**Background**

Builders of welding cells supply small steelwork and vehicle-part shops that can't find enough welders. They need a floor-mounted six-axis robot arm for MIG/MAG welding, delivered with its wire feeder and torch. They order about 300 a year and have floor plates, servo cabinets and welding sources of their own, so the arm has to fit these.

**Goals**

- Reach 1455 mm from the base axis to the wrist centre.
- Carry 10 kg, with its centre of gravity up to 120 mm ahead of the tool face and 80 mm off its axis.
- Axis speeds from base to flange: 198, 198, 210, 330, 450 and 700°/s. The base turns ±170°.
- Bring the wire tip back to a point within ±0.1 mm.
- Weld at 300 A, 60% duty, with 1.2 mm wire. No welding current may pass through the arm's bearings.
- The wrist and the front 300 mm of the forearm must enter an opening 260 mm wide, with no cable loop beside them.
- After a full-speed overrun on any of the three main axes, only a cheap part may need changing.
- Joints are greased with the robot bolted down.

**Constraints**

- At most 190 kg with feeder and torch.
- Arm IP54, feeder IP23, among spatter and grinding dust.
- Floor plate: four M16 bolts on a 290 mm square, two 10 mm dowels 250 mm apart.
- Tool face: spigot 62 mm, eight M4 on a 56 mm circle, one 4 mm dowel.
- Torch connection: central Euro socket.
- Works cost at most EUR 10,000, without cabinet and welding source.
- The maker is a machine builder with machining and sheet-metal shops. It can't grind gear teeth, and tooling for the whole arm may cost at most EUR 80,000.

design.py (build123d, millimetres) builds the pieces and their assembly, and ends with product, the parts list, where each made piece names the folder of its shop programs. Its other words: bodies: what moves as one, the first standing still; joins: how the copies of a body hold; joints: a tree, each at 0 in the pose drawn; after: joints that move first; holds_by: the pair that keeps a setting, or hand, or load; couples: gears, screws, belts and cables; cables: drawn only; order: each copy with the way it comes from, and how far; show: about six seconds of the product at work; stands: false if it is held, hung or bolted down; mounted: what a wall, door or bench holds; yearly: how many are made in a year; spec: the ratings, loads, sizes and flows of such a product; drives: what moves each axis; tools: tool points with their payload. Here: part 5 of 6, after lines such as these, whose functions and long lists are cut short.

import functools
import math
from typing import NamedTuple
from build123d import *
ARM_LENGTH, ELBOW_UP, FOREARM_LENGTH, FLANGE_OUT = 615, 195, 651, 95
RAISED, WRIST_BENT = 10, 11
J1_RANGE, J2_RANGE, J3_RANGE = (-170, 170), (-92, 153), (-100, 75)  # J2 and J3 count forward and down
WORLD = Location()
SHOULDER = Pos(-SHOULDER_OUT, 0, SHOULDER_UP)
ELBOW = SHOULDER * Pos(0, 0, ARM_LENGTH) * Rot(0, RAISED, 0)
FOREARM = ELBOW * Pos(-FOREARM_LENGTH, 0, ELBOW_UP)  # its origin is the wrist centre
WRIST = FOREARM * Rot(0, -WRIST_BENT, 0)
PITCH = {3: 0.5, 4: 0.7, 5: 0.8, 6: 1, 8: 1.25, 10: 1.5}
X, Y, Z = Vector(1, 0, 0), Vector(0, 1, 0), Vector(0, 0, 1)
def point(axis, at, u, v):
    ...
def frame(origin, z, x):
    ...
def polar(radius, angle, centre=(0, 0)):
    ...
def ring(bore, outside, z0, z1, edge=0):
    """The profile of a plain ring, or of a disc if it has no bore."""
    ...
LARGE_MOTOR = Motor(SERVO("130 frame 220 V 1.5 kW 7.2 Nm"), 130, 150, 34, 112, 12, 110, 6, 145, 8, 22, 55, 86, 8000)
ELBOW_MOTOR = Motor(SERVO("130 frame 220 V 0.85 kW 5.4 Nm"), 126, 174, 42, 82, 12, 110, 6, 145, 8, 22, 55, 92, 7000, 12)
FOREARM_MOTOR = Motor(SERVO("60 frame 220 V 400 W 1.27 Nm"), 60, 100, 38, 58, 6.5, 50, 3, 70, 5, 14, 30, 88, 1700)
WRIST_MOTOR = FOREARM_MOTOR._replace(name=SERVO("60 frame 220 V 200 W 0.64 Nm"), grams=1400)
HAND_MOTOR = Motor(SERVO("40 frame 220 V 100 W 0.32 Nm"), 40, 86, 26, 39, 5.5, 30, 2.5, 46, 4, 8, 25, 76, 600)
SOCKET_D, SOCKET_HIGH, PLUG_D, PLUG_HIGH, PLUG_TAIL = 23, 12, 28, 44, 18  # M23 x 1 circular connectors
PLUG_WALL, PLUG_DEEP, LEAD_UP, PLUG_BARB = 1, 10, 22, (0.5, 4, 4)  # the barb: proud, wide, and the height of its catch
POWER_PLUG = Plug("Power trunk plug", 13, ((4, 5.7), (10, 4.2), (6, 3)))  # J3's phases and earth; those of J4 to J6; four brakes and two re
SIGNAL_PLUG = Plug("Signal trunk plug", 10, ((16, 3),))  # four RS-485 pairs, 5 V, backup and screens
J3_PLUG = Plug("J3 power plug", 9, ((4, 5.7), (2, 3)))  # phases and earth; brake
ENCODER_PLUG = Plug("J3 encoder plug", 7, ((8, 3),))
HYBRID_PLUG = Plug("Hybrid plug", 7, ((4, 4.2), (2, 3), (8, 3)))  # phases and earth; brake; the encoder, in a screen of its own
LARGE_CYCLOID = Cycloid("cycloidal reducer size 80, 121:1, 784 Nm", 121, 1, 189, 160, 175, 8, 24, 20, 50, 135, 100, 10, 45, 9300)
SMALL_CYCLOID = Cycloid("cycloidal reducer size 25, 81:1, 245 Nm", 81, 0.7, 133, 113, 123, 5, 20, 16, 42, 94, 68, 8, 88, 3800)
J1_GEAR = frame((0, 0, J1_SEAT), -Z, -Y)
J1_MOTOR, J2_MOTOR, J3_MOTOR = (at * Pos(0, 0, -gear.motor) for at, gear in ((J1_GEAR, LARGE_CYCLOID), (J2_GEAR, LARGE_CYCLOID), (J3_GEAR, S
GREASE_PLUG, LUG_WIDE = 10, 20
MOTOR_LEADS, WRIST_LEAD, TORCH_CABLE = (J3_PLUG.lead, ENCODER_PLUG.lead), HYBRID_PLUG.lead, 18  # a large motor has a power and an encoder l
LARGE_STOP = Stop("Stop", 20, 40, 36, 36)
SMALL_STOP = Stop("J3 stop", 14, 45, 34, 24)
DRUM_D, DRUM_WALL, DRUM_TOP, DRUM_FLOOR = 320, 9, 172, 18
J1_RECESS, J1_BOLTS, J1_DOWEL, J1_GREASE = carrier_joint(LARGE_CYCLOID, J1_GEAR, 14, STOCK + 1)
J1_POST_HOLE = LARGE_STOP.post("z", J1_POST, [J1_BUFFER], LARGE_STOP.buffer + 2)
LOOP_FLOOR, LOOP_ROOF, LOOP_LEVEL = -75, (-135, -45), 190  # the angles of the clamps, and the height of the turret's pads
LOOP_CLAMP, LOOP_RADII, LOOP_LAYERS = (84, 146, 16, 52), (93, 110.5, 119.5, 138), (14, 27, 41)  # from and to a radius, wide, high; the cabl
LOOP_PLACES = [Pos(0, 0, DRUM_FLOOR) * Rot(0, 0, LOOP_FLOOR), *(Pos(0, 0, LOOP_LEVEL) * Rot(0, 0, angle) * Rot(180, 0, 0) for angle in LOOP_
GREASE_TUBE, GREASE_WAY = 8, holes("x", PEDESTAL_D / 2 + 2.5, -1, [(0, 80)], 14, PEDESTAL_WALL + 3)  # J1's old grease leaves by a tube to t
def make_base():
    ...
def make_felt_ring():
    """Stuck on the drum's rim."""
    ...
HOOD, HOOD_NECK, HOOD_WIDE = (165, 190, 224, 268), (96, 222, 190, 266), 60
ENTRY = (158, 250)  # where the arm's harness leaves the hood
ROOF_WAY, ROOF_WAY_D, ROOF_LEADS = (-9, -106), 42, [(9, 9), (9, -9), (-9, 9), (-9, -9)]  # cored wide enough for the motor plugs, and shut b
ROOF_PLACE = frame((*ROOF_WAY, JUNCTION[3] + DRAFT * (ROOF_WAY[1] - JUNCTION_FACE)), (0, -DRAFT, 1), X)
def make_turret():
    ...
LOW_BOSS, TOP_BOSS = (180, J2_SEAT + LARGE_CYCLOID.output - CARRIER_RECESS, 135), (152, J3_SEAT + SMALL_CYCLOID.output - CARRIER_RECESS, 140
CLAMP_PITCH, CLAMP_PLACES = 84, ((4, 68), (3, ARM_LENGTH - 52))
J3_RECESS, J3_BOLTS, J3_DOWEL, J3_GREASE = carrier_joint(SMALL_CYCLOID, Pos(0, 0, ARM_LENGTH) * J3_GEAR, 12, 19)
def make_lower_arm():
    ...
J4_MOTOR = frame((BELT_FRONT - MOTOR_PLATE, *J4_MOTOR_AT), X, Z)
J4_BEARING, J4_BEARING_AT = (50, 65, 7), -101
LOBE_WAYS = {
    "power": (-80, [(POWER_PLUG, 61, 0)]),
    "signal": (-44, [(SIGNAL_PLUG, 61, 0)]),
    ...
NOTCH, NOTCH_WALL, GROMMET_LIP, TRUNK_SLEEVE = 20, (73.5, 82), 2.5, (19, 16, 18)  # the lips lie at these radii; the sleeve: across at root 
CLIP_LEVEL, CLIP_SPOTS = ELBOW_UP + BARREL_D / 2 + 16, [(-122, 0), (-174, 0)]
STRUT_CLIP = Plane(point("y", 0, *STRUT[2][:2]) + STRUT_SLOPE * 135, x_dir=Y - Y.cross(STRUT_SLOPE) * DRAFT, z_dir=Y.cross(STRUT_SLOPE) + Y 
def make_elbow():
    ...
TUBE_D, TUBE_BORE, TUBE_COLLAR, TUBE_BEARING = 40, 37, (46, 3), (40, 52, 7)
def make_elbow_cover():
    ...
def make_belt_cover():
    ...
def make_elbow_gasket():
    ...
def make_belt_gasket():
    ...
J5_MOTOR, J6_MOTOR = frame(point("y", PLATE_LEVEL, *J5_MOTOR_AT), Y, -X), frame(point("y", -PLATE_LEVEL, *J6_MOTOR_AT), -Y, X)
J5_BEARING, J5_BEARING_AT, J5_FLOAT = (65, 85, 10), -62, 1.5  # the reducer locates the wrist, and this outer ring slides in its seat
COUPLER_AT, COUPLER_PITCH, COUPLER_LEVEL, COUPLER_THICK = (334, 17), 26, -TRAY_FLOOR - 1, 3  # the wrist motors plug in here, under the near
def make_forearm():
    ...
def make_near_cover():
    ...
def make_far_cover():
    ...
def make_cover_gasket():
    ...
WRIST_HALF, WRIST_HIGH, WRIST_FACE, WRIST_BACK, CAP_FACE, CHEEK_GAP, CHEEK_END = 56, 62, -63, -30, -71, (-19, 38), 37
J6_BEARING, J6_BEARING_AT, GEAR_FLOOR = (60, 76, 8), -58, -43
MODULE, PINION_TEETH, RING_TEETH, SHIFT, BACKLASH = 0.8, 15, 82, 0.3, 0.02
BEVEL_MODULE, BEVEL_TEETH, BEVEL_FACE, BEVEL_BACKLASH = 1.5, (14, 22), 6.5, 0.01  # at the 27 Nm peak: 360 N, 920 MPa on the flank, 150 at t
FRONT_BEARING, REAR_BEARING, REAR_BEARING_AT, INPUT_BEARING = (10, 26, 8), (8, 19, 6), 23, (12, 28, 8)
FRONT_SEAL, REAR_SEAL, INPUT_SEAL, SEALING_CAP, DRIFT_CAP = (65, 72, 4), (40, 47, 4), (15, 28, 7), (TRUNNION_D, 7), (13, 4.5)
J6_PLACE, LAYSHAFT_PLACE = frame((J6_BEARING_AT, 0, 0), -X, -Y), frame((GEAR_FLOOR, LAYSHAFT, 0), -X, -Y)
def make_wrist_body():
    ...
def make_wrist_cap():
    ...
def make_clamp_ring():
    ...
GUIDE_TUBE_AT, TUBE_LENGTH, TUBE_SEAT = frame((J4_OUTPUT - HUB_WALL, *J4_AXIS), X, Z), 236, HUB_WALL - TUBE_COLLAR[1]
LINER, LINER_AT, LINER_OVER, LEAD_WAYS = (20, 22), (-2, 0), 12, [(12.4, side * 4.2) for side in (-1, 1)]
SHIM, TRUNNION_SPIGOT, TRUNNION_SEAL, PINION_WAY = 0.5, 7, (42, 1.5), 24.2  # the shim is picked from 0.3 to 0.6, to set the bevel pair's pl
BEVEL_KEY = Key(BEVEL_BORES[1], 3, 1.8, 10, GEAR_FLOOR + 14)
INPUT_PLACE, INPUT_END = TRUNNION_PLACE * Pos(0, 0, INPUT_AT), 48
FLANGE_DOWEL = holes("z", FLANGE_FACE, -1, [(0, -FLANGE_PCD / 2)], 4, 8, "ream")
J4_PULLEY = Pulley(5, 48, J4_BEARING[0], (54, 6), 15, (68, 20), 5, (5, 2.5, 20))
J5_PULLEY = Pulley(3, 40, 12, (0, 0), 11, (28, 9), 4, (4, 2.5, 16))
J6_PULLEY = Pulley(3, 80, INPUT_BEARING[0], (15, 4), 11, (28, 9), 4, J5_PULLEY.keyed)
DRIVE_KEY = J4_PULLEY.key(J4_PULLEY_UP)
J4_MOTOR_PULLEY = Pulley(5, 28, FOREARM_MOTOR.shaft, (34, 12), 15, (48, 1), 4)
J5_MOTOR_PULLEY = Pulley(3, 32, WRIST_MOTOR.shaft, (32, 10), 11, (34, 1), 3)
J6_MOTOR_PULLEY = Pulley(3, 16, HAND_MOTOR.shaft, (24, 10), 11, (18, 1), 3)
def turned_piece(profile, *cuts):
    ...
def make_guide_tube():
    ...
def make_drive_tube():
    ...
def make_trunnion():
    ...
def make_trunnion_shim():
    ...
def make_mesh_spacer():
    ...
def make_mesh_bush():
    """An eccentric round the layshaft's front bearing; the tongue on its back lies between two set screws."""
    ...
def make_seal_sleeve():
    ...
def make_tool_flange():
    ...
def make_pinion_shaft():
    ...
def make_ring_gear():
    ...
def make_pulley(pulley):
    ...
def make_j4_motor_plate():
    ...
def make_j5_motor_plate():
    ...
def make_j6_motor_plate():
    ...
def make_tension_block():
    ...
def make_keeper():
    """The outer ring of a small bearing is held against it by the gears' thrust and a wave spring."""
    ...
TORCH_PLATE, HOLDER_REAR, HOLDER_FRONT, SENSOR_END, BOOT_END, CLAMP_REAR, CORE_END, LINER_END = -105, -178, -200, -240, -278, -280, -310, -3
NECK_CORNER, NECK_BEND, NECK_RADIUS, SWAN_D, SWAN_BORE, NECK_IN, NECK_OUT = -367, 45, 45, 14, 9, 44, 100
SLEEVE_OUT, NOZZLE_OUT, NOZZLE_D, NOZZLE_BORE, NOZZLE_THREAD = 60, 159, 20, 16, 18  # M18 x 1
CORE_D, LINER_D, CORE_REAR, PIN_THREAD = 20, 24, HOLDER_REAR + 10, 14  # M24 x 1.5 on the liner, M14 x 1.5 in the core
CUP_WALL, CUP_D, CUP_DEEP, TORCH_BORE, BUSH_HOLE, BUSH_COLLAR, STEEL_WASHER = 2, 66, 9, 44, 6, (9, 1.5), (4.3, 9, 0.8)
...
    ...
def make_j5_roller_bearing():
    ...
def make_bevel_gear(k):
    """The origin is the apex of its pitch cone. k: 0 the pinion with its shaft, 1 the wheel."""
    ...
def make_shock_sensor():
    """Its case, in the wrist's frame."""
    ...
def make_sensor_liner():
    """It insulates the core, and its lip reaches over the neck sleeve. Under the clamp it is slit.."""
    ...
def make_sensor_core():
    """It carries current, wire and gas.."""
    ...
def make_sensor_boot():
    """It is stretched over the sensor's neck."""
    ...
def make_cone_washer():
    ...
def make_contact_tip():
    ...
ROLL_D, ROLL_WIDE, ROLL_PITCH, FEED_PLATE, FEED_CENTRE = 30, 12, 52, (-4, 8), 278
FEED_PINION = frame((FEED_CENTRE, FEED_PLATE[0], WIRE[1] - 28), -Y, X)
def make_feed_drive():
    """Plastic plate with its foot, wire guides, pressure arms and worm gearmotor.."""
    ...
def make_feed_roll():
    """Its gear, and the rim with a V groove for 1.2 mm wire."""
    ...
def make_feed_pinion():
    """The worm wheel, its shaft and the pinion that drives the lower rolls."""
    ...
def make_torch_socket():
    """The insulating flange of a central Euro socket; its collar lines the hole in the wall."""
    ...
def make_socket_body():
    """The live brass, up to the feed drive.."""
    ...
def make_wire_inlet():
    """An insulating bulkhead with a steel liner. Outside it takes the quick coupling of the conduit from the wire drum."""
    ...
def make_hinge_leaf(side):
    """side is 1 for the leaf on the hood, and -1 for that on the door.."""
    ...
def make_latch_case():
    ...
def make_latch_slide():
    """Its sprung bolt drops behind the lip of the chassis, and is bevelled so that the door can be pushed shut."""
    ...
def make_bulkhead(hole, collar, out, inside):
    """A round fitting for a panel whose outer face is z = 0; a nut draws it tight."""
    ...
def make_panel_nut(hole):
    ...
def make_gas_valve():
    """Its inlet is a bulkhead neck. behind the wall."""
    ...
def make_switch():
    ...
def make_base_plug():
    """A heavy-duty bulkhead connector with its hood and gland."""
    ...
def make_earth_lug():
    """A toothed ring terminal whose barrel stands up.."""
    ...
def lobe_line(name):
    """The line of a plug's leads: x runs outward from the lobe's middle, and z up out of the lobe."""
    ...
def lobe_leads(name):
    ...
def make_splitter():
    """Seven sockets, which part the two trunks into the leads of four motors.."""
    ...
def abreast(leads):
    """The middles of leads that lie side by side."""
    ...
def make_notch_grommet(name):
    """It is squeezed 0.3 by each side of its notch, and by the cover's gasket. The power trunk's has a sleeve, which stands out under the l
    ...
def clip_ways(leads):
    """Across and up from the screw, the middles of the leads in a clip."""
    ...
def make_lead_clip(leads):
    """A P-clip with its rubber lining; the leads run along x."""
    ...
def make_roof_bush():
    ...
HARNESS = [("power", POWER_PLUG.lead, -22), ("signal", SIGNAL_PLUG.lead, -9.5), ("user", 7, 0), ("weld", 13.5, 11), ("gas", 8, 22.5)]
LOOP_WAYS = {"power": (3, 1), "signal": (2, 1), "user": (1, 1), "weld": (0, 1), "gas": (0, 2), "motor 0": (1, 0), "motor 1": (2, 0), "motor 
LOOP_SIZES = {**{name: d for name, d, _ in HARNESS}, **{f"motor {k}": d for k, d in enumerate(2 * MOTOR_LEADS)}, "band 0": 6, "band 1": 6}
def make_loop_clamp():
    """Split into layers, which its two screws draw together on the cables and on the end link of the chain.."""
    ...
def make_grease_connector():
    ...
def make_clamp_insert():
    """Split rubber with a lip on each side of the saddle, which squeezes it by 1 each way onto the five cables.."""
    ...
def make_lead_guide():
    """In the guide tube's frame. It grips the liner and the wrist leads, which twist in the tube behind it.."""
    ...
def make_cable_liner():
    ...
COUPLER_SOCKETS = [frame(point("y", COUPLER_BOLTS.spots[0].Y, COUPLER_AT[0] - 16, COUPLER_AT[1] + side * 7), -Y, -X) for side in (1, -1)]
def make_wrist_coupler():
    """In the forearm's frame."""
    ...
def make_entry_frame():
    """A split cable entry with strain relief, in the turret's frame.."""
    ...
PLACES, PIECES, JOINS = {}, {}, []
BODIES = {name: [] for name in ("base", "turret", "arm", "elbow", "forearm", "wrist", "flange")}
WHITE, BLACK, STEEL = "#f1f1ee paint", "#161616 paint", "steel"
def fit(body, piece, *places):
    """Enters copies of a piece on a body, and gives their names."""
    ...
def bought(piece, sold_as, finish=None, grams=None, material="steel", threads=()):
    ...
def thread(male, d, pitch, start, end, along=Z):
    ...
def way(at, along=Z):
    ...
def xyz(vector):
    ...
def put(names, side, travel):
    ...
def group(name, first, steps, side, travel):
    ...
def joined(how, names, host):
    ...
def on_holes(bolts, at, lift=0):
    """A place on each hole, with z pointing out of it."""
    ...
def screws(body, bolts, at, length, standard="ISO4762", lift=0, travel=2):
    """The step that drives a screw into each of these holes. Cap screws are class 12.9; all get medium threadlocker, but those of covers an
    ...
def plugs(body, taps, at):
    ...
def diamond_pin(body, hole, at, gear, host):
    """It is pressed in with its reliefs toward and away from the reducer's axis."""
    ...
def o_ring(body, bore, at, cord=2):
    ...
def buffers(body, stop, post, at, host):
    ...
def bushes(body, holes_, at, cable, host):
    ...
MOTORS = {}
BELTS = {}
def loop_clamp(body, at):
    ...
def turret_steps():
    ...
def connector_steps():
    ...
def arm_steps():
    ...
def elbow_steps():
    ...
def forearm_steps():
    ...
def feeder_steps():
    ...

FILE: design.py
def torch_steps():
    out, pin, end = way(WRIST, -X), WRIST * PIN_PLACE, WRIST * NOZZLE_PLACE
    peg = fit("flange", bought("Ceramic dowel", "zirconia dowel pin 4 m6 x 14", "white plastic", 1, "ceramic"), *on_holes(FLANGE_DOWEL, WRIST * J6_PLACE, 0.2 - FLANGE_DOWEL.depth))
    steps = put(joined("press", peg, "Tool flange-1"), out, 14) + put(fit("flange", "Flange cup", WRIST * J6_PLACE), out, 20)
    bush = bought("Insulating bush", "glass-epoxy shoulder bush for M4, 6 x 8, collar 9 x 1.5", "#b4b4b0 plastic", 0.4, "FR4")
    mount = put(fit("flange", "Torch bar", WRIST), out, 10) + screws("flange", BAR_REAR_BOLTS, WRIST, 20) + put(fit("flange", bush, *on_holes(TORCH_BOLTS, WRIST)), out, 10)
    steps += group("torch mount", fit("flange", "Torch flange", WRIST), mount, out, 20)
    steps += put(fit("flange", bought("Washer M4", "ISO7089 M4"), *on_holes(TORCH_BOLTS, WRIST, BUSH_COLLAR[1])), out, 5) + screws("flange", TORCH_BOLTS, WRIST, 20, lift=BUSH_COLLAR[1] + STEEL_WASHER[2])
    sensor = functools.partial(bought, sold_as="torch shock sensor with 400 A core in a G11 glass-epoxy liner, keyed 14 mm neck socket, 24 V break contact")
    unit = fit("flange", sensor("Shock sensor", finish="aluminium", grams=170, threads=SENSOR_BOLTS.then(SENSOR_BOLTS.depth, 4, 9).threads()), WRIST)
    unit += joined("press", fit("flange", sensor("Sensor boot", finish="black rubber", grams=20, material="rubber NBR"), WRIST), unit[0])
    liner = fit("flange", sensor("Sensor liner", finish="#b4b4b0 plastic", grams=37, material="FR4", threads=[thread(True, LINER_D, 1.5, -CORE_REAR, -HOLDER_REAR, -X)]), WRIST)
    core = fit("flange", sensor("Sensor core", finish="brass", grams=270, material="brass C360", threads=[thread(False, PIN_THREAD, 1.5, -CORE_REAR, 19 - CORE_REAR, -X)]), WRIST)
    stripped = functools.partial(bought, sold_as=f"coaxial MIG torch cable 50 mm2, 300 A, with {HOSE_BORE} mm core hose")
    cable_end = fit("flange", stripped("Core hose", finish="black rubber", grams=0.6, material="rubber EPDM"), pin) + fit("flange", stripped("Cable strands", finish="copper", grams=12, material="copper"), pin)
    ferrule = fit("flange", bought("Crimp ferrule", "annealed copper crimp ferrule with jacket grip for 50 mm2 coaxial torch cable", "copper", 26, "copper"), pin)
    crimp = put(cable_end, -out, 30) + put(joined("crimp", ferrule, "Power pin-1"), -out, 35)
    joined("crimp", ferrule, cable_end[1])
    inside = put(unit + liner + core, out, 40) + screws("flange", SENSOR_BOLTS, WRIST, 25)
    inside += group("power pin", fit("flange", "Power pin", pin), crimp, -out, 20) + put(fit("flange", "Pin cover", pin), -out, 68)
    steps += group("torch body", fit("flange", "Torch holder", WRIST), inside, out, 20) + screws("flange", BAR_FRONT_BOLTS, WRIST, 16)
    steps += put(joined("clamp", fit("flange", "Neck clamp", WRIST), liner[0]), out, 36) + put(o_ring("flange", NECK_SEAL[0], WRIST * frame((NECK_SEAL_AT, 0, 0), X, Z), NECK_SEAL[1]), out, NECK_IN)
    sleeve = fit("flange", bought("Neck sleeve", "silicone insulating sleeve 14 x 17", "black rubber", 12, "silicone"), WRIST)
    threads = [thread(True, NOZZLE_THREAD, 1, NOZZLE_REAR + 2, THREAD_END), thread(False, COLLAR_THREAD, 1, 0, GUARD_END)]
    insulator = bought("Insulator", "glass-mica nozzle insulator with spatter guard, M12 x 1 and M18 x 1, 500 C", "#8c8c88 plastic", 10, "ceramic", threads)
    tip = bought("Contact tip", "contact tip M6 x 29 for 1.2 mm wire", "copper", 8, "copper", [thread(True, 6, 1, 0, -7)])
    inside = [{"put": sleeve, "along": "Swan neck-1"}] + put(fit("flange", "Diffuser", end), way(end), 12) + put(fit("flange", insulator, end), way(end), 80)
    inside += put(fit("flange", tip, end * Pos(0, 0, DIFFUSER_END)), way(end), 10) + put(fit("flange", "Nozzle", end), way(end), 100)
    steps += group("neck", joined("clamp", fit("flange", "Swan neck", WRIST), core[0]), inside, out, NECK_IN + 6)
    washer = bought("Cone washer", "conical spring washer DIN 6796 M5, captive", "blackened steel", 0.7, "spring steel")
    return steps + put(fit("flange", washer, *on_holes(NECK_SCREWS, WRIST)), -Y, 12) + screws("flange", NECK_SCREWS, WRIST, 16, lift=CONE_FITTED)


def order_of_assembly():
    steps = [{"put": fit("base", "Base", WORLD)}] + diamond_pin("base", J1_DOWEL, WORLD, J1_GEAR, "Base-1") + buffers("base", LARGE_STOP, J1_POST_HOLE, WORLD, "Base-1")
    steps += loop_clamp("base", LOOP_PLACES[0]) + bushes("base", GREASE_WAY, WORLD, GREASE_TUBE, "Base-1")
    steps += put(joined("glue", fit("base", "Felt ring", Pos(0, 0, DRUM_TOP)), "Base-1"), Z, 25)
    steps += group("turret", fit("turret", "Turret", WORLD), turret_steps(), Z, 40) + screws("base", J1_BOLTS, WORLD, 30)
    connector = bought("Grease connector", "push-in connector M10 for 8 mm tube", "nickel", 14, "brass C360", [thread(True, GREASE_PLUG, PITCH[GREASE_PLUG], 0, -10)])
    steps += put(fit("base", connector, *on_holes(J1_GREASE, WORLD)), -Z, 14) + connector_steps() + arm_steps()
    steps += group("elbow", fit("elbow", "Elbow", ELBOW), elbow_steps(), -Y, 60) + screws("arm", J3_BOLTS, SHOULDER, 25) + plugs("arm", J3_GREASE, SHOULDER)
    for boss, spot in zip((LOW_BOSS, TOP_BOSS), CLAMP_PLACES):
        clamp = SHOULDER * frame(point("y", boss[2], *spot), Y, X)
        steps += put(fit("arm", bought("Clamp insert", "split rubber clamp insert for five cables", "black rubber", 16, "rubber EPDM"), clamp), Y, 20)
        steps += put(fit("arm", "Harness clamp", clamp), Y, 25) + screws("arm", CLAMP_BOLTS, clamp, 10)
    return steps + forearm_steps() + feeder_steps() + torch_steps()


ORDER = order_of_assembly()

# ---------------------------------------------------------------- cables
GREY_JACKET, BLACK_JACKET = "#e2e2de plastic", "black rubber"
ROLL_TURN = -225  # the harness runs so far round the drum before it turns back, and that bend travels half as far as J1


def via(body, at, *points):
    return [(body, (at * Pos(p)).position) for p in points]


def cable(d, finish, route):
    """A cable along the corners of a route, each rounded as widely as its neighbours allow."""
    runs = [b - a for (_, a), (_, b) in zip(route, route[1:])]
    bends = [0, *(math.tan(math.radians(a.get_angle(b)) / 2) for a, b in zip(runs, runs[1:])), 0]
    room = [run.length / max(a + b, 1e-6) for run, a, b in zip(runs, bends, bends[1:])]
    stations = [(*route[0], runs[0])]
    for (body, corner), before, after, bend, radius in zip(route[1:], runs, runs[1:], bends[1:], map(min, room, room[1:])):
        stations += [(body, corner - before.normalized() * radius * bend, before), (body, corner + after.normalized() * radius * bend, after)] * (bend > 1e-3)
    stations.append((*route[-1], runs[-1]))
    kept = [s for s, following in zip(stations[1:], stations[2:]) if (s[1] - following[1]).length > 2 and (s[1] - stations[0][1]).length > 2]
    return {"d": d, "finish": finish, "through": [[body, xyz(p), xyz(heading.normalized())] for body, p, heading in (stations[0], *kept, stations[-1])]}


def loop_place(name):
    """A cable's radius in the drum, and its height over the floor and under the turret."""
    k, layer = LOOP_WAYS[name]
    return LOOP_RADII[k], DRUM_FLOOR + LOOP_LAYERS[layer], LOOP_LEVEL - LOOP_LAYERS[layer]


def drum_loop(name, leave):
    """From the clamp on the drum's floor round the pedestal, up in a bend, and back under the turret to the clamp at this angle."""
    radius, low, high = loop_place(name)
    ring_ = lambda angles, z: [(*polar(radius / math.cos(math.radians(15)), a), z) for a in angles]
    reach, middle = (high - low) / 2, (high + low) / 2
    side = reach * math.tan(math.radians(22.5))
    bend = lambda out, z: (*polar(radius + 2, ROLL_TURN - math.degrees(out / radius)), z)
    route = via("base", WORLD, *ring_(range(LOOP_FLOOR + 15, ROLL_TURN, -30), low), bend(side, low), bend(reach, middle - side))
    return route + via("turret", WORLD, bend(reach, middle + side), bend(side, high), *ring_(range(ROLL_TURN + 15, leave + 16, 30), high))


def from_lid(name, start, *between):
    """From the back of a plug or a fitting, along the duct to the drum."""
    radius, low, _ = loop_place(name)
    return via("base", WORLD, start, (start[0] - 24, *start[1:]), *between, (radius + 9, 84 - 0.8 * radius, low), (*polar(radius / math.cos(math.radians(15)), LOOP_FLOOR + 45), low))


def energy_chain():
    """A chain with a reverse bend carries the upper run, and makes the loop roll."""
    end = lambda body, at, name, out: via(body, at, (loop_place(name)[0], out * LOOP_CLAMP[2] / 2, LOOP_LAYERS[LOOP_WAYS[name][1]]))
    return [cable(LOOP_SIZES[name], "black plastic", end("base", LOOP_PLACES[0], name, 1) + drum_loop(name, LOOP_ROOF[0])[1:-1] + end("turret", LOOP_PLACES[1], name, -1)) for name in ("band 0", "band 1")]


def arm_route(name, place):
    """Through the drum and the turret's hood, in a free loop over J2, and up inside the lower arm."""
    x, level, (low, top), high, riser = ENTRY[0] - place, ENTRY[1], CLAMP_PLACES, loop_place(name)[2], (131 - place / 2, place / 4 - 5)
    route = drum_loop(name, LOOP_ROOF[1]) + via("turret", WORLD, (*riser, high), (*riser, level - 12), (x, 37, level), (x, HOOD_WIDE + 13, level), (x - 6, 150 - place, level + 4))
    route += via("turret", WORLD, (-20, 172 - place, level + 6), (-185 + place, 205 - place / 2, level + 16))
    under_low, under_top = LOW_BOSS[2] + CLAMP_INSIDE[1] / 2, TOP_BOSS[2] + CLAMP_INSIDE[1] / 2
    points = [(low[0], under_low + 3, 10), (low[0], under_low, low[1] - 10), (low[0], under_low, low[1] + 22), (22, 142.5, 140), (29, 136, 200), (28, 135, 420), (top[0] + 6, under_top, top[1] - 42), (top[0], under_top, top[1] - 8), (top[0], under_top, top[1] + 10)]
    return route + via("arm", SHOULDER, *((u + place, y, z) for u, y, z in points))


def from_splitter(name, out, k=0):
    """From a plug's end into line with its notch and through it, to so far from the lobe's middle."""
    (_, tail, aside), place = LOBE_WAYS[name][1][k], abreast(lobe_leads(name))[k]
    run = min(NOTCH_WALL[0] - tail, 40)
    return via("elbow", ELBOW * lobe_line(name), (tail, aside, 0), *[(tail + run / 4, aside, 0), (tail + 3 * run / 4, place, 0)] * (aside != place), (NOTCH_WALL[1] + 3, place, 0), (out, place, 0))


def plug_tail(body, motor, at, k, turn=0, lead=22):
    return via(body, at * motor_sockets(motor)[k] * Rot(0, 0, turn), (PLUG_TAIL + lead, 0, PLUG_HIGH - 12), (PLUG_TAIL, 0, PLUG_HIGH - 12))


def at_feeder(name, *depths):
    return via("elbow", ELBOW, *((PANEL_FACE + depth, *FEEDER_FITTINGS[name][:2]) for depth in depths))


def at_plug(k, up):
    return LID_FACE - 14, BASE_PLUGS[k][0], BASE_PLUGS[k][1] + up


def at_fitting(name, deep):
    return LID_FACE - deep, *BASE_FITTINGS[name][:2]


def harness():
    starts = {
        "power": [at_plug(0, 0), (225, -48, 62)],
        "signal": [at_plug(1, 0), (215, -20, 66)],
        "user": [at_fitting("user", 18), (200, -4, 47)],
        "weld": [at_fitting("weld", 24), (190, 12, 48)],
        "gas": [at_fitting("gas", 20), (190, 32, 52)],
    }
    ends = {
        "power": via("elbow", ELBOW, (-21, 152, 12), (-50, 228, 30), (-132, 228, 0)) + from_splitter("power", 200)[::-1],
        "signal": via("elbow", ELBOW, (-18, 172, 56)) + from_splitter("signal", 125)[::-1],
        "user": via("elbow", ELBOW, (-14, 165, 80), (6, 96, 210)) + at_feeder("user", -60, -22),
        "weld": via("elbow", ELBOW, (4, 176, 84), (14, 60, 150)) + at_feeder("weld", -70, -28),
        "gas": via("elbow", ELBOW, (16, 162, 70), (34, 90, 138)) + at_feeder("gas", -62, -34),
    }
    return [cable(d, GREY_JACKET, from_lid(name, *starts[name]) + arm_route(name, place) + ends[name]) for name, d, place in HARNESS]


def turret_leads():
    leads, between = [], [(222, -34, 30), (205, -22, 43), (226, -16, 29), (205, -33, 41)]
    for k, (at, turn) in enumerate(((J1_MOTOR, 0), (J1_MOTOR, 0), (SHOULDER * J2_MOTOR, -90), (SHOULDER * J2_MOTOR, -90))):
        name, socket, x = f"motor {k}", k % 2, ROOF_WAY[0] + ROOF_LEADS[k][0]
        lane = -125 if socket else -111
        route = from_lid(name, at_plug(socket, 12 * socket - 26 - 5 * (k - socket)), between[k]) + drum_loop(name, LOOP_ROOF[0]) + via("turret", WORLD, (x, lane, loop_place(name)[2]), (x, lane, 280))
        route += via("turret", ROOF_PLACE, *((*ROOF_LEADS[k], z) for z in (-19, -8, 3, 14)[: 3 + (k > 0)])) + via("turret", WORLD, *[(0, -122, 392)] * (k == 1))
        leads.append(cable(MOTOR_LEADS[socket], BLACK_JACKET, route + plug_tail("turret", LARGE_MOTOR, at, socket, turn, 12)[k == 0 :]))
    return leads


def elbow_leads():
    leads = []
    for k, (d, spot) in enumerate(zip(MOTOR_LEADS, clip_ways(MOTOR_LEADS))):
        route = from_splitter("J3", 118, 1 - k) + via("elbow", ELBOW, (-4, 78, 96 + 10 * k), (128 + 10 * k, 78, 74 + 9 * k))
        route += via("elbow", ELBOW * STRUT_CLIP, *((x, *spot) for x in (65, 7, -7, -77))) + via("elbow", ELBOW, (110, -112 - 70 * k, -60))
        leads.append(cable(d, BLACK_JACKET, route + plug_tail("elbow", ELBOW_MOTOR, ELBOW * J3_MOTOR, k, 90, 40)))
    socket, (y, up) = J4_MOTOR * Pos(FOREARM_MOTOR.side / 2 + 6, 0, -9 - FOREARM_MOTOR.socket), clip_ways((WRIST_LEAD,))[0]
    route = from_splitter("J4", 120) + via("elbow", ELBOW, (-88, 60, CLIP_LEVEL + up), *((x, y, CLIP_LEVEL + up) for x in (-88, CLIP_SPOTS[0][0] + 6, CLIP_SPOTS[1][0] - 6, -250)))
    return leads + [cable(WRIST_LEAD, BLACK_JACKET, route + via("elbow", ELBOW * socket, (0, 0, -40), (0, 0, 0)))]


def wrist_leads():
    """They twist outside the liner in the guide tube, and end in the coupler; the motors' own leads plug in there."""
    leads, tube = [], ELBOW * GUIDE_TUBE_AT
    for k, (spot, at, motor, motor_at) in enumerate(zip(LEAD_WAYS[::-1], COUPLER_SOCKETS, (WRIST_MOTOR, HAND_MOTOR), (J5_MOTOR, J6_MOTOR))):
        x, up = COUPLER_AT[0] + (0.5 - k) * COUPLER_PITCH, ELBOW_UP + spot[0]
        route = from_splitter("wrist", 120, 1 - k) + via("elbow", ELBOW, (26 - 9 * k, 96, up + 14 + 8 * k)) + via("elbow", tube, (*spot, TUBE_LENGTH + 64 - 9 * k), (*spot, TUBE_LENGTH + 3))
        route += via("forearm", tube, (*spot, -3)) + via("forearm", FOREARM, (x, -spot[1], spot[0]), (x, COUPLER_LEVEL + 14, COUPLER_AT[1]))
        socket = motor_at * Pos(motor.side / 2 + 6, 0, -motor.socket + (9 if k else -9))
        own = via("forearm", FOREARM * socket, (0, 0, 0), (0, 0, 12 if k else -12)) + via("forearm", FOREARM, *[(266, -50, 56)] * k, (278 - 11 * k, at.position.Y - LEAD_UP, 65 - 11 * k))
        own += via("forearm", FOREARM * at, (20 + 8 * k, 0, LEAD_UP), (0, 0, LEAD_UP))
        leads += [cable(WRIST_LEAD, GREY_JACKET, route), cable(WRIST_LEAD, BLACK_JACKET, own)]
    return leads


def torch_leads():
    """The torch cable from its socket to the power pin, the lead that leaves its jacket for the shock sensor, and the steel liner that takes the wire on to the tip."""
    tube = ELBOW * GUIDE_TUBE_AT
    route = via("elbow", ELBOW, (FEEDER_FRONT - 10, *WIRE), (FEEDER_FRONT - 45, *WIRE)) + via("elbow", tube, (*LINER_AT, TUBE_LENGTH + 45), (*LINER_AT, TUBE_LENGTH + LINER_OVER))
    route += via("forearm", tube, (*LINER_AT, -LINER_OVER), (*LINER_AT, -40)) + via("forearm", FOREARM, (260, 0, -26), (70, 0, 6)) + via("wrist", WRIST, (WRIST_BACK + 20, 0, 0), (WRIST_FACE, 0, 0))
    to_sensor = via("flange", WRIST, (TORCH_PLATE + 8, TORCH_CABLE / 2, 0), (TORCH_PLATE - 8, 17, 0), (HOLDER_REAR + 34, 29, -4), (HOLDER_FRONT - 24, 30, -4), (HOLDER_FRONT - 24, 18.6, -4))
    pin, corner, trim = via("flange", WRIST * PIN_PLACE, (0, 0, PIN_END)), Vector(NECK_CORNER, 0, 0), NECK_RADIUS * math.tan(math.radians(NECK_BEND / 2))
    liner = via("flange", WRIST, corner + X * trim, corner, corner + NOZZLE_WAY * trim, corner + NOZZLE_WAY * (NECK_OUT + DIFFUSER_END - 7))
    return [cable(TORCH_CABLE, GREY_JACKET, route + pin), cable(3, GREY_JACKET, to_sensor), cable(4, STEEL, pin + liner)]


def short_leads():
    """Earth, battery, feeder and sensor leads, grease and gas tubes, welding link and wire."""
    inside, motor = lambda *points: via("elbow", ELBOW, *points), (FEED_CENTRE + 100, 42, FEED_PINION.position.Z + 44)
    along, level, switch = FEEDER_FAR - 17, GREASE_WAY.spots[0].Z, (FEEDER_REAR - 18, *SWITCH_AT)
    earth = [via("base", at, (11, 0, 12), (11, 0, 26)) + via("base", WORLD, (LID_FACE - 30, *end[1:]), end) for at, end in zip(EARTH_PLACES, (at_plug(0, 18), at_plug(0, 32)))]
    grease = via("base", WORLD, J1_GREASE.spots[0] - Z * 4, (0, 0, level), (60, 0, level), (120, 0, level), (205, 40, 98), (250, 26, 108), at_fitting("grease", 38), at_fitting("grease", 20))
    return [
        *(cable(4, "#9dbb2a plastic", route) for route in earth),
        cable(GREASE_TUBE, GREY_JACKET, grease),
        cable(4, BLACK_JACKET, via("base", BOARD_PLACE, (44, 0, 8), (44, 0, 30)) + via("base", WORLD, (272, 20, 146), (270, -24, 108), at_plug(1, 26))),
        cable(5, BLACK_JACKET, at_feeder("user", 18, 50) + inside((FEEDER_FRONT + 90, along, motor[2] + 30), (motor[0] + 28, along, motor[2]), (motor[0] + 28, *motor[1:]), motor)),
        cable(3, BLACK_JACKET, at_feeder("user", 18, 36) + inside((FEEDER_FRONT + 36, 66, 226), (PANEL_FACE + 19, 66, 210), (PANEL_FACE + 19, 66, 188))),
        cable(3, BLACK_JACKET, at_feeder("user", 18, 50) + inside((FEEDER_FRONT + 90, along - 10, switch[2]), (switch[0] - 40, *switch[1:]), switch)),
        cable(3, BLACK_JACKET, at_feeder("user", 18, 40) + inside((FEEDER_FRONT + 44, 30, 224), (FEEDER_FRONT + 44, WIRE[0] + 8, 206), (FEEDER_FRONT + 26, WIRE[0] + 8, 206))),
        cable(6, GREY_JACKET, at_feeder("gas", 48, 70) + inside((FEEDER_FRONT + 64, 64, WIRE[1] + 22), (FEEDER_FRONT + 62, WIRE[0] + 9, WIRE[1] + 4))),
        cable(HARNESS[3][1], BLACK_JACKET, at_feeder("weld", 16, 60) + inside((FEEDER_FRONT + 60, WIRE[0] + 7, WIRE[1] - 7))),
        cable(1.2, "copper", inside((FEEDER_REAR + 30, *WIRE), (FEEDER_FRONT + 74, *WIRE))),
    ]


CABLES = harness() + energy_chain() + turret_leads() + elbow_leads() + wrist_leads() + torch_leads() + short_leads()


def copies(name, piece):
    return [place * piece for place in PLACES[name]]


if __name__ == "__main__":
    assembly = Compound(children=[
        *copies("Base", make_base()),  # Base
        *copies("Felt ring", make_felt_ring()),  # Felt ring
        *copies("Turret", make_turret()),  # Turret
        *copies("Junction gasket", make_junction_gasket()),  # Junction gasket
        *copies("Junction plate", make_junction_plate()),  # Junction plate
        *copies("Lid seal", make_lid_seal()),  # Lid seal
        *copies("Battery board", make_battery_board()),  # Battery board
        *copies("Box gasket", make_box_gasket()),  # Box gasket
        *copies("Connector box", make_connector_box()),  # Connector box
        *copies("Connector lid", make_connector_lid()),  # Connector lid
        *copies("Lower arm", make_lower_arm()),  # Lower arm
        *copies("Elbow", make_elbow()),  # Elbow
        *copies("Drive tube", make_drive_tube()),  # Drive tube
        *copies("J4 motor plate", make_j4_motor_plate()),  # J4 motor plate
        *copies("J4 pulley", make_pulley(J4_PULLEY)),  # J4 pulley
        *copies("Belt gasket", make_belt_gasket()),  # Belt gasket
        *copies("Belt cover", make_belt_cover()),  # Belt cover
        *copies("Elbow gasket", make_elbow_gasket()),  # Elbow gasket
        *copies("Elbow cover", make_elbow_cover()),  # Elbow cover
        *copies("Harness clamp", make_harness_clamp()),  # Harness clamp
        *copies("Guide tube", make_guide_tube()),  # Guide tube
        *copies("Forearm", make_forearm()),  # Forearm
        *copies("Wrist body", make_wrist_body()),  # Wrist body
        *copies("Seal sleeve", make_seal_sleeve()),  # Seal sleeve
        *copies("Keeper", make_keeper()),  # Keeper
        *copies("Trunnion", make_trunnion()),  # Trunnion
        *copies("Trunnion shim", make_trunnion_shim()),  # Trunnion shim
        *copies("Pinion shaft", make_pinion_shaft()),  # Pinion shaft
        *copies("Mesh spacer", make_mesh_spacer()),  # Mesh spacer
        *copies("Mesh bush", make_mesh_bush()),  # Mesh bush
        *copies("Wrist cap", make_wrist_cap()),  # Wrist cap
        *copies("Clamp ring", make_clamp_ring()),  # Clamp ring
        *copies("Ring gear", make_ring_gear()),  # Ring gear
        *copies("Tool flange", make_tool_flange()),  # Tool flange
        *copies("J5 motor plate", make_j5_motor_plate()),  # J5 motor plate
        *copies("J5 pulley", make_pulley(J5_PULLEY)),  # J5 pulley
        *copies("Tension block", make_tension_block()),  # Tension block
        *copies("Cover gasket", make_cover_gasket()),  # Cover gasket
        *copies("Far cover", make_far_cover()),  # Far cover
        *copies("J6 motor plate", make_j6_motor_plate()),  # J6 motor plate
        *copies("J6 pulley", make_pulley(J6_PULLEY)),  # J6 pulley
        *copies("Near cover", make_near_cover()),  # Near cover
        *copies("Feeder shelf", make_feeder_shelf()),  # Feeder shelf
        *copies("Feeder spacer", make_feeder_spacer()),  # Feeder spacer
        *copies("Feeder chassis", make_feeder_chassis()),  # Feeder chassis
        *copies("Feeder panel", make_feeder_panel()),  # Feeder panel
        *copies("Feeder door", make_feeder_door()),  # Feeder door
        *copies("Feeder hood", make_feeder_hood()),  # Feeder hood
        *copies("Torch flange", make_torch_flange()),  # Torch flange
        *copies("Flange cup", make_flange_cup()),  # Flange cup
        *copies("Torch bar", make_torch_bar()),  # Torch bar
        *copies("Power pin", make_power_pin()),  # Power pin
        *copies("Pin cover", make_pin_cover()),  # Pin cover
        *copies("Torch holder", make_torch_holder()),  # Torch holder
        *copies("Neck clamp", make_neck_clamp()),  # Neck clamp
        *copies("Insulator", make_insulator()),  # Insulator
        *copies("Diffuser", make_diffuser()),  # Diffuser
        *copies("Nozzle", make_nozzle()),  # Nozzle
        *copies("Swan neck", make_swan_neck()),  # Swan neck
        *copies("Stop pin", make_stop_pin(LARGE_STOP)),  # Stop pin
        *copies("J3 stop pin", make_stop_pin(SMALL_STOP)),  # J3 stop pin
        *copies("Stop buffer", make_buffer(LARGE_STOP)),  # Stop buffer
        *copies("J3 stop buffer", make_buffer(SMALL_STOP)),  # J3 stop buffer
        *copies("Large reducer case", make_cycloid_case(LARGE_CYCLOID)),  # Large reducer case
        *copies("Large reducer main bearing", make_main_bearing(LARGE_CYCLOID)),  # Large reducer main bearing
        *copies("Large reducer carrier", make_cycloid_carrier(LARGE_CYCLOID)),  # Large reducer carrier
        *copies("Large reducer disc", make_cycloid_disc(LARGE_CYCLOID)),  # Large reducer disc
        *copies("Large reducer crankshaft", make_crankshaft(LARGE_CYCLOID)),  # Large reducer crankshaft
        *copies("Large reducer input gear", make_input_gear(LARGE_CYCLOID)),  # Large reducer input gear
        *copies("Large motor case", make_motor_case(LARGE_MOTOR)),  # Large motor case
        *copies("Large motor stator", make_stator(LARGE_MOTOR)),  # Large motor stator
        *copies("Large motor brake", make_brake(LARGE_MOTOR)),  # Large motor brake
        *copies("Large motor encoder", make_encoder(LARGE_MOTOR)),  # Large motor encoder
        *copies("Large motor bearing", make_motor_bearing(LARGE_MOTOR)),  # Large motor bearing
        *copies("Large motor rotor", make_rotor(LARGE_MOTOR)),  # Large motor rotor
        *copies("Motor plug", make_motor_plug()),  # Motor plug
        *copies("Power trunk plug", make_flat_plug(POWER_PLUG)),  # Power trunk plug
        *copies("Signal trunk plug", make_flat_plug(SIGNAL_PLUG)),  # Signal trunk plug
        *copies("J3 power plug", make_flat_plug(J3_PLUG)),  # J3 power plug
        *copies("J3 encoder plug", make_flat_plug(ENCODER_PLUG)),  # J3 encoder plug
        *copies("Hybrid plug", make_flat_plug(HYBRID_PLUG)),  # Hybrid plug
        *copies("Blind bush 12", make_cable_bush(12, 0)),  # Blind bush 12
        *copies("Cable entry", make_entry_frame()),  # Cable entry
        *copies("Base plug", make_base_plug()),  # Base plug
        *copies("Weld inlet", make_bulkhead(24, 34, 26, 24)),  # Weld inlet
        *copies("Panel nut M24", make_panel_nut(24)),  # Panel nut M24
        *copies("User socket", make_bulkhead(16, 22, 22, 18)),  # User socket
        *copies("Panel nut M16", make_panel_nut(16)),  # Panel nut M16
        *copies("Gas inlet", make_bulkhead(14, 19, 18, 20)),  # Gas inlet
        *copies("Panel nut M14", make_panel_nut(14)),  # Panel nut M14
        *copies("Earth lug", make_earth_lug()),  # Earth lug
        *copies("Grease outlet", make_bulkhead(14, 19, 18, 20)),  # Grease outlet
        *copies("Grease connector", make_grease_connector()),  # Grease connector
        *copies("Cable bush 14x8", make_cable_bush(GREASE_WAY.d, GREASE_TUBE)),  # Cable bush 14x8
        *copies("Loop clamp", make_loop_clamp()),  # Loop clamp
        *copies("Roof bush", make_roof_bush()),  # Roof bush
        *copies("Small reducer case", make_cycloid_case(SMALL_CYCLOID)),  # Small reducer case
        *copies("Small reducer main bearing", make_main_bearing(SMALL_CYCLOID)),  # Small reducer main bearing
        *copies("Small reducer carrier", make_cycloid_carrier(SMALL_CYCLOID)),  # Small reducer carrier
        *copies("Small reducer disc", make_cycloid_disc(SMALL_CYCLOID)),  # Small reducer disc
        *copies("Small reducer crankshaft", make_crankshaft(SMALL_CYCLOID)),  # Small reducer crankshaft
        *copies("Small reducer input gear", make_input_gear(SMALL_CYCLOID)),  # Small reducer input gear
        *copies("Elbow motor case", make_motor_case(ELBOW_MOTOR)),  # Elbow motor case
        *copies("Elbow motor stator", make_stator(ELBOW_MOTOR)),  # Elbow motor stator
        *copies("Elbow motor brake", make_brake(ELBOW_MOTOR)),  # Elbow motor brake
        *copies("Elbow motor encoder", make_encoder(ELBOW_MOTOR)),  # Elbow motor encoder
        *copies("Elbow motor bearing", make_motor_bearing(ELBOW_MOTOR)),  # Elbow motor bearing
        *copies("Elbow motor rotor", make_rotor(ELBOW_MOTOR)),  # Elbow motor rotor
        *copies("J4 reducer case", make_j4_reducer_case()),  # J4 reducer case
        *copies("J4 reducer roller bearing", make_j4_roller_bearing()),  # J4 reducer roller bearing
        *copies("J4 reducer flexspline", make_j4_flexspline()),  # J4 reducer flexspline

        *copies("J4 reducer wave generator", make_j4_wave_generator()),  # J4 reducer wave generator
        *copies("J4 reducer front seal", make_lip_seal(*J4_SEALS["front"][0])),  # J4 reducer front seal
        *copies("J4 reducer rear seal", make_lip_seal(*J4_SEALS["rear"][0])),  # J4 reducer rear seal
        *copies("Bearing 6810 inner ring", make_inner_ring(*J4_BEARING)),  # Bearing 6810 inner ring
        *copies("Bearing 6810 outer ring", make_outer_ring(*J4_BEARING)),  # Bearing 6810 outer ring
        *copies("Bearing 6808 inner ring", make_inner_ring(*TUBE_BEARING)),  # Bearing 6808 inner ring
        *copies("Bearing 6808 outer ring", make_outer_ring(*TUBE_BEARING)),  # Bearing 6808 outer ring
        *copies("J4 motor pulley", make_motor_pulley(J4_MOTOR_PULLEY)),  # J4 motor pulley
        *copies("Forearm motor case", make_motor_case(FOREARM_MOTOR)),  # Forearm motor case
        *copies("Forearm motor stator", make_stator(FOREARM_MOTOR)),  # Forearm motor stator
        *copies("Forearm motor brake", make_brake(FOREARM_MOTOR)),  # Forearm motor brake
        *copies("Forearm motor encoder", make_encoder(FOREARM_MOTOR)),  # Forearm motor encoder
        *copies("Forearm motor bearing", make_motor_bearing(FOREARM_MOTOR)),  # Forearm motor bearing
        *copies("Forearm motor rotor", make_rotor(FOREARM_MOTOR)),  # Forearm motor rotor
        *copies("Wrist motor case", make_motor_case(WRIST_MOTOR)),  # Wrist motor case
        *copies("Wrist motor stator", make_stator(WRIST_MOTOR)),  # Wrist motor stator
        *copies("Wrist motor brake", make_brake(WRIST_MOTOR)),  # Wrist motor brake
        *copies("Wrist motor encoder", make_encoder(WRIST_MOTOR)),  # Wrist motor encoder
        *copies("Wrist motor bearing", make_motor_bearing(WRIST_MOTOR)),  # Wrist motor bearing
        *copies("Wrist motor rotor", make_rotor(WRIST_MOTOR)),  # Wrist motor rotor
        *copies("J4 belt", make_belt(*BELTS["J4"])),  # J4 belt
        *copies("Lip seal 40", make_lip_seal(*REAR_SEAL)),  # Lip seal 40
        *copies("Harness splitter", make_splitter()),  # Harness splitter
        *copies("Grommet power", make_notch_grommet("power")),  # Grommet power
        *copies("Grommet signal", make_notch_grommet("signal")),  # Grommet signal
        *copies("Grommet J3", make_notch_grommet("J3")),  # Grommet J3
        *copies("Grommet wrist", make_notch_grommet("wrist")),  # Grommet wrist
        *copies("Grommet J4", make_notch_grommet("J4")),  # Grommet J4
        *copies("Clamp insert", make_clamp_insert()),  # Clamp insert
        *copies("Lead clip 7", make_lead_clip((WRIST_LEAD,))),  # Lead clip 7
        *copies("Lead clip 16", make_lead_clip(MOTOR_LEADS)),  # Lead clip 16
        *copies("Wrist coupler", make_wrist_coupler()),  # Wrist coupler
        *copies("Lead guide", make_lead_guide()),  # Lead guide
        *copies("Cable liner", make_cable_liner()),  # Cable liner
        *copies("Cable bush 37x34", make_cable_bush(TUBE_BORE, TUBE_BORE - 3)),  # Cable bush 37x34
        *copies("J5 reducer case", make_j5_reducer_case()),  # J5 reducer case
        *copies("J5 reducer roller bearing", make_j5_roller_bearing()),  # J5 reducer roller bearing
        *copies("J5 reducer flexspline", make_j5_flexspline()),  # J5 reducer flexspline
        *copies("J5 reducer wave generator", make_j5_wave_generator()),  # J5 reducer wave generator
        *copies("Bevel pinion", make_bevel_gear(0)),  # Bevel pinion
        *copies("Bearing 6813 inner ring", make_inner_ring(*J5_BEARING)),  # Bearing 6813 inner ring
        *copies("Bearing 6813 outer ring", make_outer_ring(*J5_BEARING)),  # Bearing 6813 outer ring
        *copies("Bevel wheel", make_bevel_gear(1)),  # Bevel wheel
        *copies("Wave spring 28", make_wave_spring(PINION_WAY, INPUT_BEARING[1] - 0.3)),  # Wave spring 28
        *copies("Wave spring 19", make_wave_spring(14.5, REAR_BEARING[1] - 0.3)),  # Wave spring 19
        *copies("Key 3x10", make_key(BEVEL_KEY)),  # Key 3x10
        *copies("Key 4x16", make_key(J5_PULLEY.key())),  # Key 4x16
        *copies("Key 5x20", make_key(DRIVE_KEY)),  # Key 5x20
        *copies("Lip seal 65", make_lip_seal(*FRONT_SEAL)),  # Lip seal 65
        *copies("Sealing cap 45", make_sealing_cap(*SEALING_CAP)),  # Sealing cap 45
        *copies("Sealing cap 13", make_sealing_cap(*DRIFT_CAP)),  # Sealing cap 13
        *copies("Lip seal 15", make_lip_seal(*INPUT_SEAL)),  # Lip seal 15
        *copies("Bearing CRB6008 inner ring", make_inner_ring(*J6_BEARING)),  # Bearing CRB6008 inner ring
        *copies("Bearing CRB6008 outer ring", make_outer_ring(*J6_BEARING)),  # Bearing CRB6008 outer ring
        *copies("J5 motor pulley", make_motor_pulley(J5_MOTOR_PULLEY)),  # J5 motor pulley
        *copies("J5 belt", make_belt(*BELTS["J5"])),  # J5 belt
        *copies("J6 motor pulley", make_motor_pulley(J6_MOTOR_PULLEY)),  # J6 motor pulley
        *copies("Hand motor case", make_motor_case(HAND_MOTOR)),  # Hand motor case
        *copies("Hand motor stator", make_stator(HAND_MOTOR)),  # Hand motor stator
        *copies("Hand motor brake", make_brake(HAND_MOTOR)),  # Hand motor brake
        *copies("Hand motor encoder", make_encoder(HAND_MOTOR)),  # Hand motor encoder
        *copies("Hand motor bearing", make_motor_bearing(HAND_MOTOR)),  # Hand motor bearing
        *copies("Hand motor rotor", make_rotor(HAND_MOTOR)),  # Hand motor rotor
        *copies("J6 belt", make_belt(*BELTS["J6"])),  # J6 belt
        *copies("Feed drive", make_feed_drive()),  # Feed drive
        *copies("Feed roll", make_feed_roll()),  # Feed roll
        *copies("Feed pinion", make_feed_pinion()),  # Feed pinion
        *copies("Torch socket", make_torch_socket()),  # Torch socket
        *copies("Torch socket body", make_socket_body()),  # Torch socket body
        *copies("Weld stud", make_bulkhead(16, 24, 28, 16)),  # Weld stud
        *copies("Gas valve", make_gas_valve()),  # Gas valve
        *copies("Wire inlet", make_wire_inlet()),  # Wire inlet
        *copies("Inch switch", make_switch()),  # Inch switch
        *copies("Insulating washer", turned_piece(ring(*FEEDER_WASHER[:2], 0, FEEDER_WASHER[2]))),  # Insulating washer
        *copies("Hinge upper leaf", make_hinge_leaf(1)),  # Hinge upper leaf
        *copies("Hinge lower leaf", make_hinge_leaf(-1)),  # Hinge lower leaf
        *copies("Latch case", make_latch_case()),  # Latch case
        *copies("Latch slide", make_latch_slide()),  # Latch slide
        *copies("Shock sensor", make_shock_sensor()),  # Shock sensor
        *copies("Sensor boot", make_sensor_boot()),  # Sensor boot
        *copies("Sensor liner", make_sensor_liner()),  # Sensor liner
        *copies("Sensor core", make_sensor_core()),  # Sensor core
        *copies("Neck sleeve", make_neck_sleeve()),  # Neck sleeve
        *copies("Contact tip", make_contact_tip()),  # Contact tip
        *copies("Core hose", turned_piece(CORE_HOSE)),  # Core hose
        *copies("Cable strands", turned_piece(STRANDS)),  # Cable strands
        *copies("Crimp ferrule", turned_piece(FERRULE)),  # Crimp ferrule
        *copies("Insulating bush", turned_piece(TORCH_BUSH)),  # Insulating bush
        *copies("Cone washer", make_cone_washer()),  # Cone washer
        *copies("Bearing 6000 inner ring", make_inner_ring(*FRONT_BEARING)),  # Bearing 6000 inner ring
        *copies("Bearing 6000 outer ring", make_outer_ring(*FRONT_BEARING)),  # Bearing 6000 outer ring
        *copies("Bearing 698 inner ring", make_inner_ring(*REAR_BEARING)),  # Bearing 698 inner ring
        *copies("Bearing 698 outer ring", make_outer_ring(*REAR_BEARING)),  # Bearing 698 outer ring
        *copies("Bearing 6001 inner ring", make_inner_ring(*INPUT_BEARING)),  # Bearing 6001 inner ring
        *copies("Bearing 6001 outer ring", make_outer_ring(*INPUT_BEARING)),  # Bearing 6001 outer ring
        *copies("Button screw M3x6", make_screw("ISO7380", 3, 6)),  # Button screw M3x6
        *copies("Button screw M3x10", make_screw("ISO7380", 3, 10)),  # Button screw M3x10
        *copies("Button screw M4x8", make_screw("ISO7380", 4, 8)),  # Button screw M4x8
        *copies("Button screw M4x10", make_screw("ISO7380", 4, 10)),  # Button screw M4x10
        *copies("Button screw M4x16", make_screw("ISO7380", 4, 16)),  # Button screw M4x16
        *copies("Clinch nut M4", make_clinch_nut(4)),  # Clinch nut M4
        *copies("Clinch nut M6", make_clinch_nut(6)),  # Clinch nut M6
        *copies("Dowel 4x10", make_dowel(4, 10)),  # Dowel 4x10
        *copies("Ceramic dowel", make_dowel(4, 14)),  # Ceramic dowel
        *copies("Dowel 6x10", make_dowel(6, 10)),  # Dowel 6x10
        *copies("Diamond pin 6x14", make_diamond_pin()),  # Diamond pin 6x14
        *copies("O-ring 14x1.5", make_o_ring(*NECK_SEAL)),  # O-ring 14x1.5
        *copies("O-ring 28.6x2", make_o_ring(28.6, 2)),  # O-ring 28.6x2
        *copies("O-ring 40.6x2", make_o_ring(40.6, 2)),  # O-ring 40.6x2
        *copies("O-ring 42x1.5", make_o_ring(*TRUNNION_SEAL)),  # O-ring 42x1.5
        *copies("O-ring 107x2", make_o_ring(107, 2)),  # O-ring 107x2
        *copies("O-ring 110x2", make_o_ring(110, 2)),  # O-ring 110x2
        *copies("O-ring 157x2", make_o_ring(157, 2)),  # O-ring 157x2
        *copies("Screw M3x6", make_screw("ISO4762", 3, 6)),  # Screw M3x6
        *copies("Screw M3x10", make_screw("ISO4762", 3, 10)),  # Screw M3x10
        *copies("Screw M3x16", make_screw("ISO4762", 3, 16)),  # Screw M3x16
        *copies("Screw M4x8", make_screw("ISO4762", 4, 8)),  # Screw M4x8
        *copies("Screw M4x10", make_screw("ISO4762", 4, 10)),  # Screw M4x10
        *copies("Screw M4x12", make_screw("ISO4762", 4, 12)),  # Screw M4x12
        *copies("Screw M4x16", make_screw("ISO4762", 4, 16)),  # Screw M4x16
        *copies("Screw M4x20", make_screw("ISO4762", 4, 20)),  # Screw M4x20
        *copies("Screw M4x25", make_screw("ISO4762", 4, 25)),  # Screw M4x25
        *copies("Screw M5x10", make_screw("ISO4762", 5, 10)),  # Screw M5x10
        *copies("Screw M5x12", make_screw("ISO4762", 5, 12)),  # Screw M5x12
        *copies("Screw M5x14", make_screw("ISO4762", 5, 14)),  # Screw M5x14
        *copies("Screw M5x16", make_screw("ISO4762", 5, 16)),  # Screw M5x16
        *copies("Screw M5x20", make_screw("ISO4762", 5, 20)),  # Screw M5x20
        *copies("Screw M5x30", make_screw("ISO4762", 5, 30)),  # Screw M5x30
        *copies("Screw M5x55", make_screw("ISO4762", 5, 55)),  # Screw M5x55
        *copies("Screw M5x60", make_screw("ISO4762", 5, 60)),  # Screw M5x60
        *copies("Screw M6x12", make_screw("ISO4762", 6, 12)),  # Screw M6x12
        *copies("Screw M6x16", make_screw("ISO4762", 6, 16)),  # Screw M6x16
        *copies("Screw M6x20", make_screw("ISO4762", 6, 20)),  # Screw M6x20
        *copies("Screw M6x25", make_screw("ISO4762", 6, 25)),  # Screw M6x25
        *copies("Screw M6x30", make_screw("ISO4762", 6, 30)),  # Screw M6x30
        *copies("Screw M6x60", make_screw("ISO4762", 6, 60)),  # Screw M6x60
        *copies("Screw M8x16", make_screw("ISO4762", 8, 16)),  # Screw M8x16
        *copies("Screw M8x22", make_screw("ISO4762", 8, 22)),  # Screw M8x22
        *copies("Screw M8x25", make_screw("ISO4762", 8, 25)),  # Screw M8x25
        *copies("Screw M8x35", make_screw("ISO4762", 8, 35)),  # Screw M8x35
        *copies("Screw M10x30", make_screw("ISO4762", 10, 30)),  # Screw M10x30
        *copies("Set screw M3x3", make_screw("ISO4026", 3, 3)),  # Set screw M3x3
        *copies("Set screw M4x6", make_screw("ISO4026", 4, 6)),  # Set screw M4x6
        *copies("Set screw M4x16", make_screw("ISO4026", 4, 16)),  # Set screw M4x16
        *copies("Set screw M5x6", make_screw("ISO4026", 5, 6)),  # Set screw M5x6
        *copies("Set screw M6x5", make_screw("ISO4026", 6, 5)),  # Set screw M6x5
        *copies("Set screw M10x10", make_screw("ISO4026", 10, 10)),  # Set screw M10x10
        *copies("Standoff", make_standoff()),  # Standoff
        *copies("Nut M6", make_earth_nut()),  # Nut M6
        *copies("Spring washer M6", turned_piece(EARTH_WASHER)),  # Spring washer M6
        *copies("Washer M4", turned_piece(ring(*STEEL_WASHER[:2], 0, STEEL_WASHER[2]))),  # Washer M4
    ])

# ---------------------------------------------------------------- product
IRON, CAST_ALLOY, ALLOY, PLATE = "ductile iron", "aluminium A356", "aluminium 6061-T6", "steel DC01"
MADE = {
    (IRON, WHITE): ["Base", "Turret", "Lower arm"],
    (CAST_ALLOY, WHITE): ["Elbow", "Elbow cover", "Belt cover", "Forearm", "Near cover", "Far cover", "Wrist body"],
    (ALLOY, WHITE): ["Wrist cap"],
    (ALLOY, "aluminium"): ["Guide tube", "J4 pulley", "J5 pulley", "J6 pulley", "Tension block", "Torch flange", "Torch bar", "Torch holder", "Neck clamp"],
    (PLATE, WHITE): ["Connector box", "Connector lid", "Junction plate", "Feeder chassis", "Feeder panel", "Feeder hood", "Feeder door", "Harness clamp"],
    (PLATE, "zinc steel"): ["Keeper"],
    (PLATE, STEEL): ["Trunnion shim"],
    ("mild steel S235", WHITE): ["Feeder shelf"],
    ("mild steel S235", "zinc steel"): ["J4 motor plate", "J5 motor plate", "J6 motor plate"],
    ("steel C45", STEEL): ["Drive tube", "Trunnion", "Mesh bush", "Mesh spacer", "Clamp ring", "Tool flange"],
    ("alloy steel 42CrMo4", STEEL): ["Seal sleeve", "Pinion shaft", "Ring gear", "Stop pin", "J3 stop pin"],
    ("brass C360", "brass"): ["Diffuser"],
    ("brass C360", "nickel"): ["Power pin"],
    ("copper", "copper"): ["Swan neck"],
    ("copper", "nickel"): ["Nozzle"],
    ("phenolic laminate", "#b4b4b0 plastic"): ["Flange cup", "Feeder spacer"],
    ("PTFE", "white plastic"): ["Pin cover"],
    ("FR4", "green"): ["Battery board"],
    ("rubber NBR", "black rubber"): ["Cover gasket", "Elbow gasket", "Belt gasket", "Junction gasket", "Box gasket"],
    ("foam", "black rubber"): ["Lid seal"],
    ("felt", "grey felt"): ["Felt ring"],
}
for (material, finish), names in MADE.items():
    PIECES.update({name: {"folder": name.lower().replace(" ", "_"), "material": material, "finish": finish} for name in names})
PIECES["Power pin"]["threads"] = [thread(True, PIN_THREAD, 1.5, 3, 16)]
PIECES["Pin cover"]["threads"] = [thread(False, LINER_D, 1.5, -0.5, COVER_FRONT)]
PIECES["Nozzle"]["threads"] = [thread(False, NOZZLE_THREAD, 1, NOZZLE_REAR, THREAD_END + 2)]
PIECES["Diffuser"]["threads"] = [thread(True, 10, 1, -2, -9), thread(True, COLLAR_THREAD, 1, 0, COLLAR), thread(False, 6, 1, DIFFUSER_END, DIFFUSER_END - 9)]
PIECES["Swan neck"]["threads"] = [{**thread(False, 10, 1, 0, 0), "from": xyz(NOZZLE_PLACE.position), "to": xyz(NOZZLE_PLACE.position - NOZZLE_WAY * 11)}]


def hinge(name, on, moves, at, along=Z, limits=None):
    return {"name": name, "type": "hinge", "on": on, "moves": moves, "at": xyz(at.position), "axis": xyz(way(at, along)), **({"range": list(limits)} if limits else {})}


def couple(follows, drive, between, **how):
    return {"follows": follows, "drive": drive, "between": between, **how}


def drive(joint, rated, peak, speed, **more):
    return {"joint": joint, "by": list(MOTORS[joint][2:]), "rated": rated, "peak": peak, "speed": speed, "brake": True, **more}


def move(angles, seconds, **how):
    return {"move": {f"J{k}": angle for k, angle in enumerate(angles, 1)}, "seconds": seconds, **how}


SEAM = [(18.6, 9.8, 9.9, 21.1, 27.8, 30.2), (9.6, 6.3, 13.8, 11.6, 24.8, 16.2), (0, 5.1, 15.1, 0, 23.7, 0), (-9.6, 6.3, 13.8, -11.6, 24.8, -16.2), (-18.6, 9.8, 9.9, -21.1, 27.8, -30.2)]

product = {
    "name": "Six-axis arc welding robot, 10 kg, 1455 mm",
    "yearly": 300,
    "pieces": PIECES,
    "bodies": BODIES,
    "joins": JOINS,
    "joints": [
        hinge("J1", "base", "turret", WORLD, Z, J1_RANGE),
        hinge("J2", "turret", "arm", SHOULDER, -Y, J2_RANGE),
        hinge("J3", "arm", "elbow", ELBOW, -Y, (J3_RANGE[0] + RAISED, J3_RANGE[1] + RAISED)),
        hinge("J4", "elbow", "forearm", FOREARM, X, (-190, 190)),
        hinge("J5", "forearm", "wrist", WRIST, -Y, (-130 - WRIST_BENT, 130 - WRIST_BENT)),
        # This is the arm's range; the torch cable bears one turn each way
        hinge("J6", "wrist", "flange", WRIST, -X, (-360, 360)),
        {**hinge("Feeder door", "elbow", "door", ELBOW * Pos(FEEDER_FRONT, *HINGE_AT), -X, (0, DOOR_OPEN)), "after": {"Door latch": LATCH_TRAVEL}, "holds_by": ["Latch slide-1", "Feeder chassis-1"]},
        {**hinge("Door latch", "door", "latch", ELBOW * LATCH_PLACE, Y, (0, LATCH_TRAVEL)), "type": "slide", "holds_by": "hand"},
        hinge("J4 input", "elbow", "J4 input", FOREARM, X),
        hinge("J5 input", "forearm", "J5 input", FOREARM, Y),
        hinge("J6 layshaft", "wrist", "J6 layshaft", WRIST * LAYSHAFT_PLACE),
        hinge("J6 input", "wrist", "J6 input", WRIST * INPUT_PLACE),
        *(hinge(f"{joint} rotor", body, f"{joint} rotor", at) for joint, (body, at, _, _) in MOTORS.items()),
    ],
    "couples": [
        couple("J1 rotor", "J1", ["Large reducer input gear-1", "Large reducer crankshaft-1"], ratio=LARGE_CYCLOID.ratio, unit=True),
        couple("J2 rotor", "J2", ["Large reducer input gear-2", "Large reducer crankshaft-4"], ratio=-LARGE_CYCLOID.ratio, unit=True),
        couple("J3 rotor", "J3", ["Small reducer input gear-1", "Small reducer crankshaft-1"], ratio=SMALL_CYCLOID.ratio, unit=True),
        couple("J4 input", "J4", ["J4 reducer wave generator-1", "J4 reducer flexspline-1"], ratio=-50, unit=True),
        couple("J4 rotor", "J4 input", ["J4 motor pulley-1", "J4 pulley-1"], belt="J4 belt-1"),
        couple("J5 input", "J5", ["J5 reducer wave generator-1", "J5 reducer flexspline-1"], ratio=50, unit=True),
        couple("J5 rotor", "J5 input", ["J5 motor pulley-1", "J5 pulley-1"], belt="J5 belt-1"),
        couple("J6 layshaft", "J6", ["Pinion shaft-1", "Ring gear-1"], ratio=-RING_TEETH / PINION_TEETH),
        couple("J6 input", "J6 layshaft", ["Bevel pinion-1", "Bevel wheel-1"], ratio=-BEVEL_TEETH[1] / BEVEL_TEETH[0]),
        couple("J6 rotor", "J6 input", ["J6 motor pulley-1", "J6 pulley-1"], belt="J6 belt-1"),
    ],
    # Motor torque x ratio x efficiency (0.85 cycloidal, 0.68 strain wave and belt, 0.8 gears and belt); a reducer's or a gear's own limit counts where it is lower.
    # J4's sealed reducer takes 0.85 Nm at its input unloaded, which leaves (1.27 x 48 / 28 x 0.95 - 0.85) x 50 x 0.8 = 49 Nm.
    "drives": [
        drive("J1", 730, 1960, 198),
        drive("J2", 740, 1960, 198),
        drive("J3", 245, 612, 210),
        drive("J4", 35, 100, 330),
        drive("J5", 27, 73, 450),
        drive("J6", 11, 27, 700, **{"with": "J5"}),
    ],
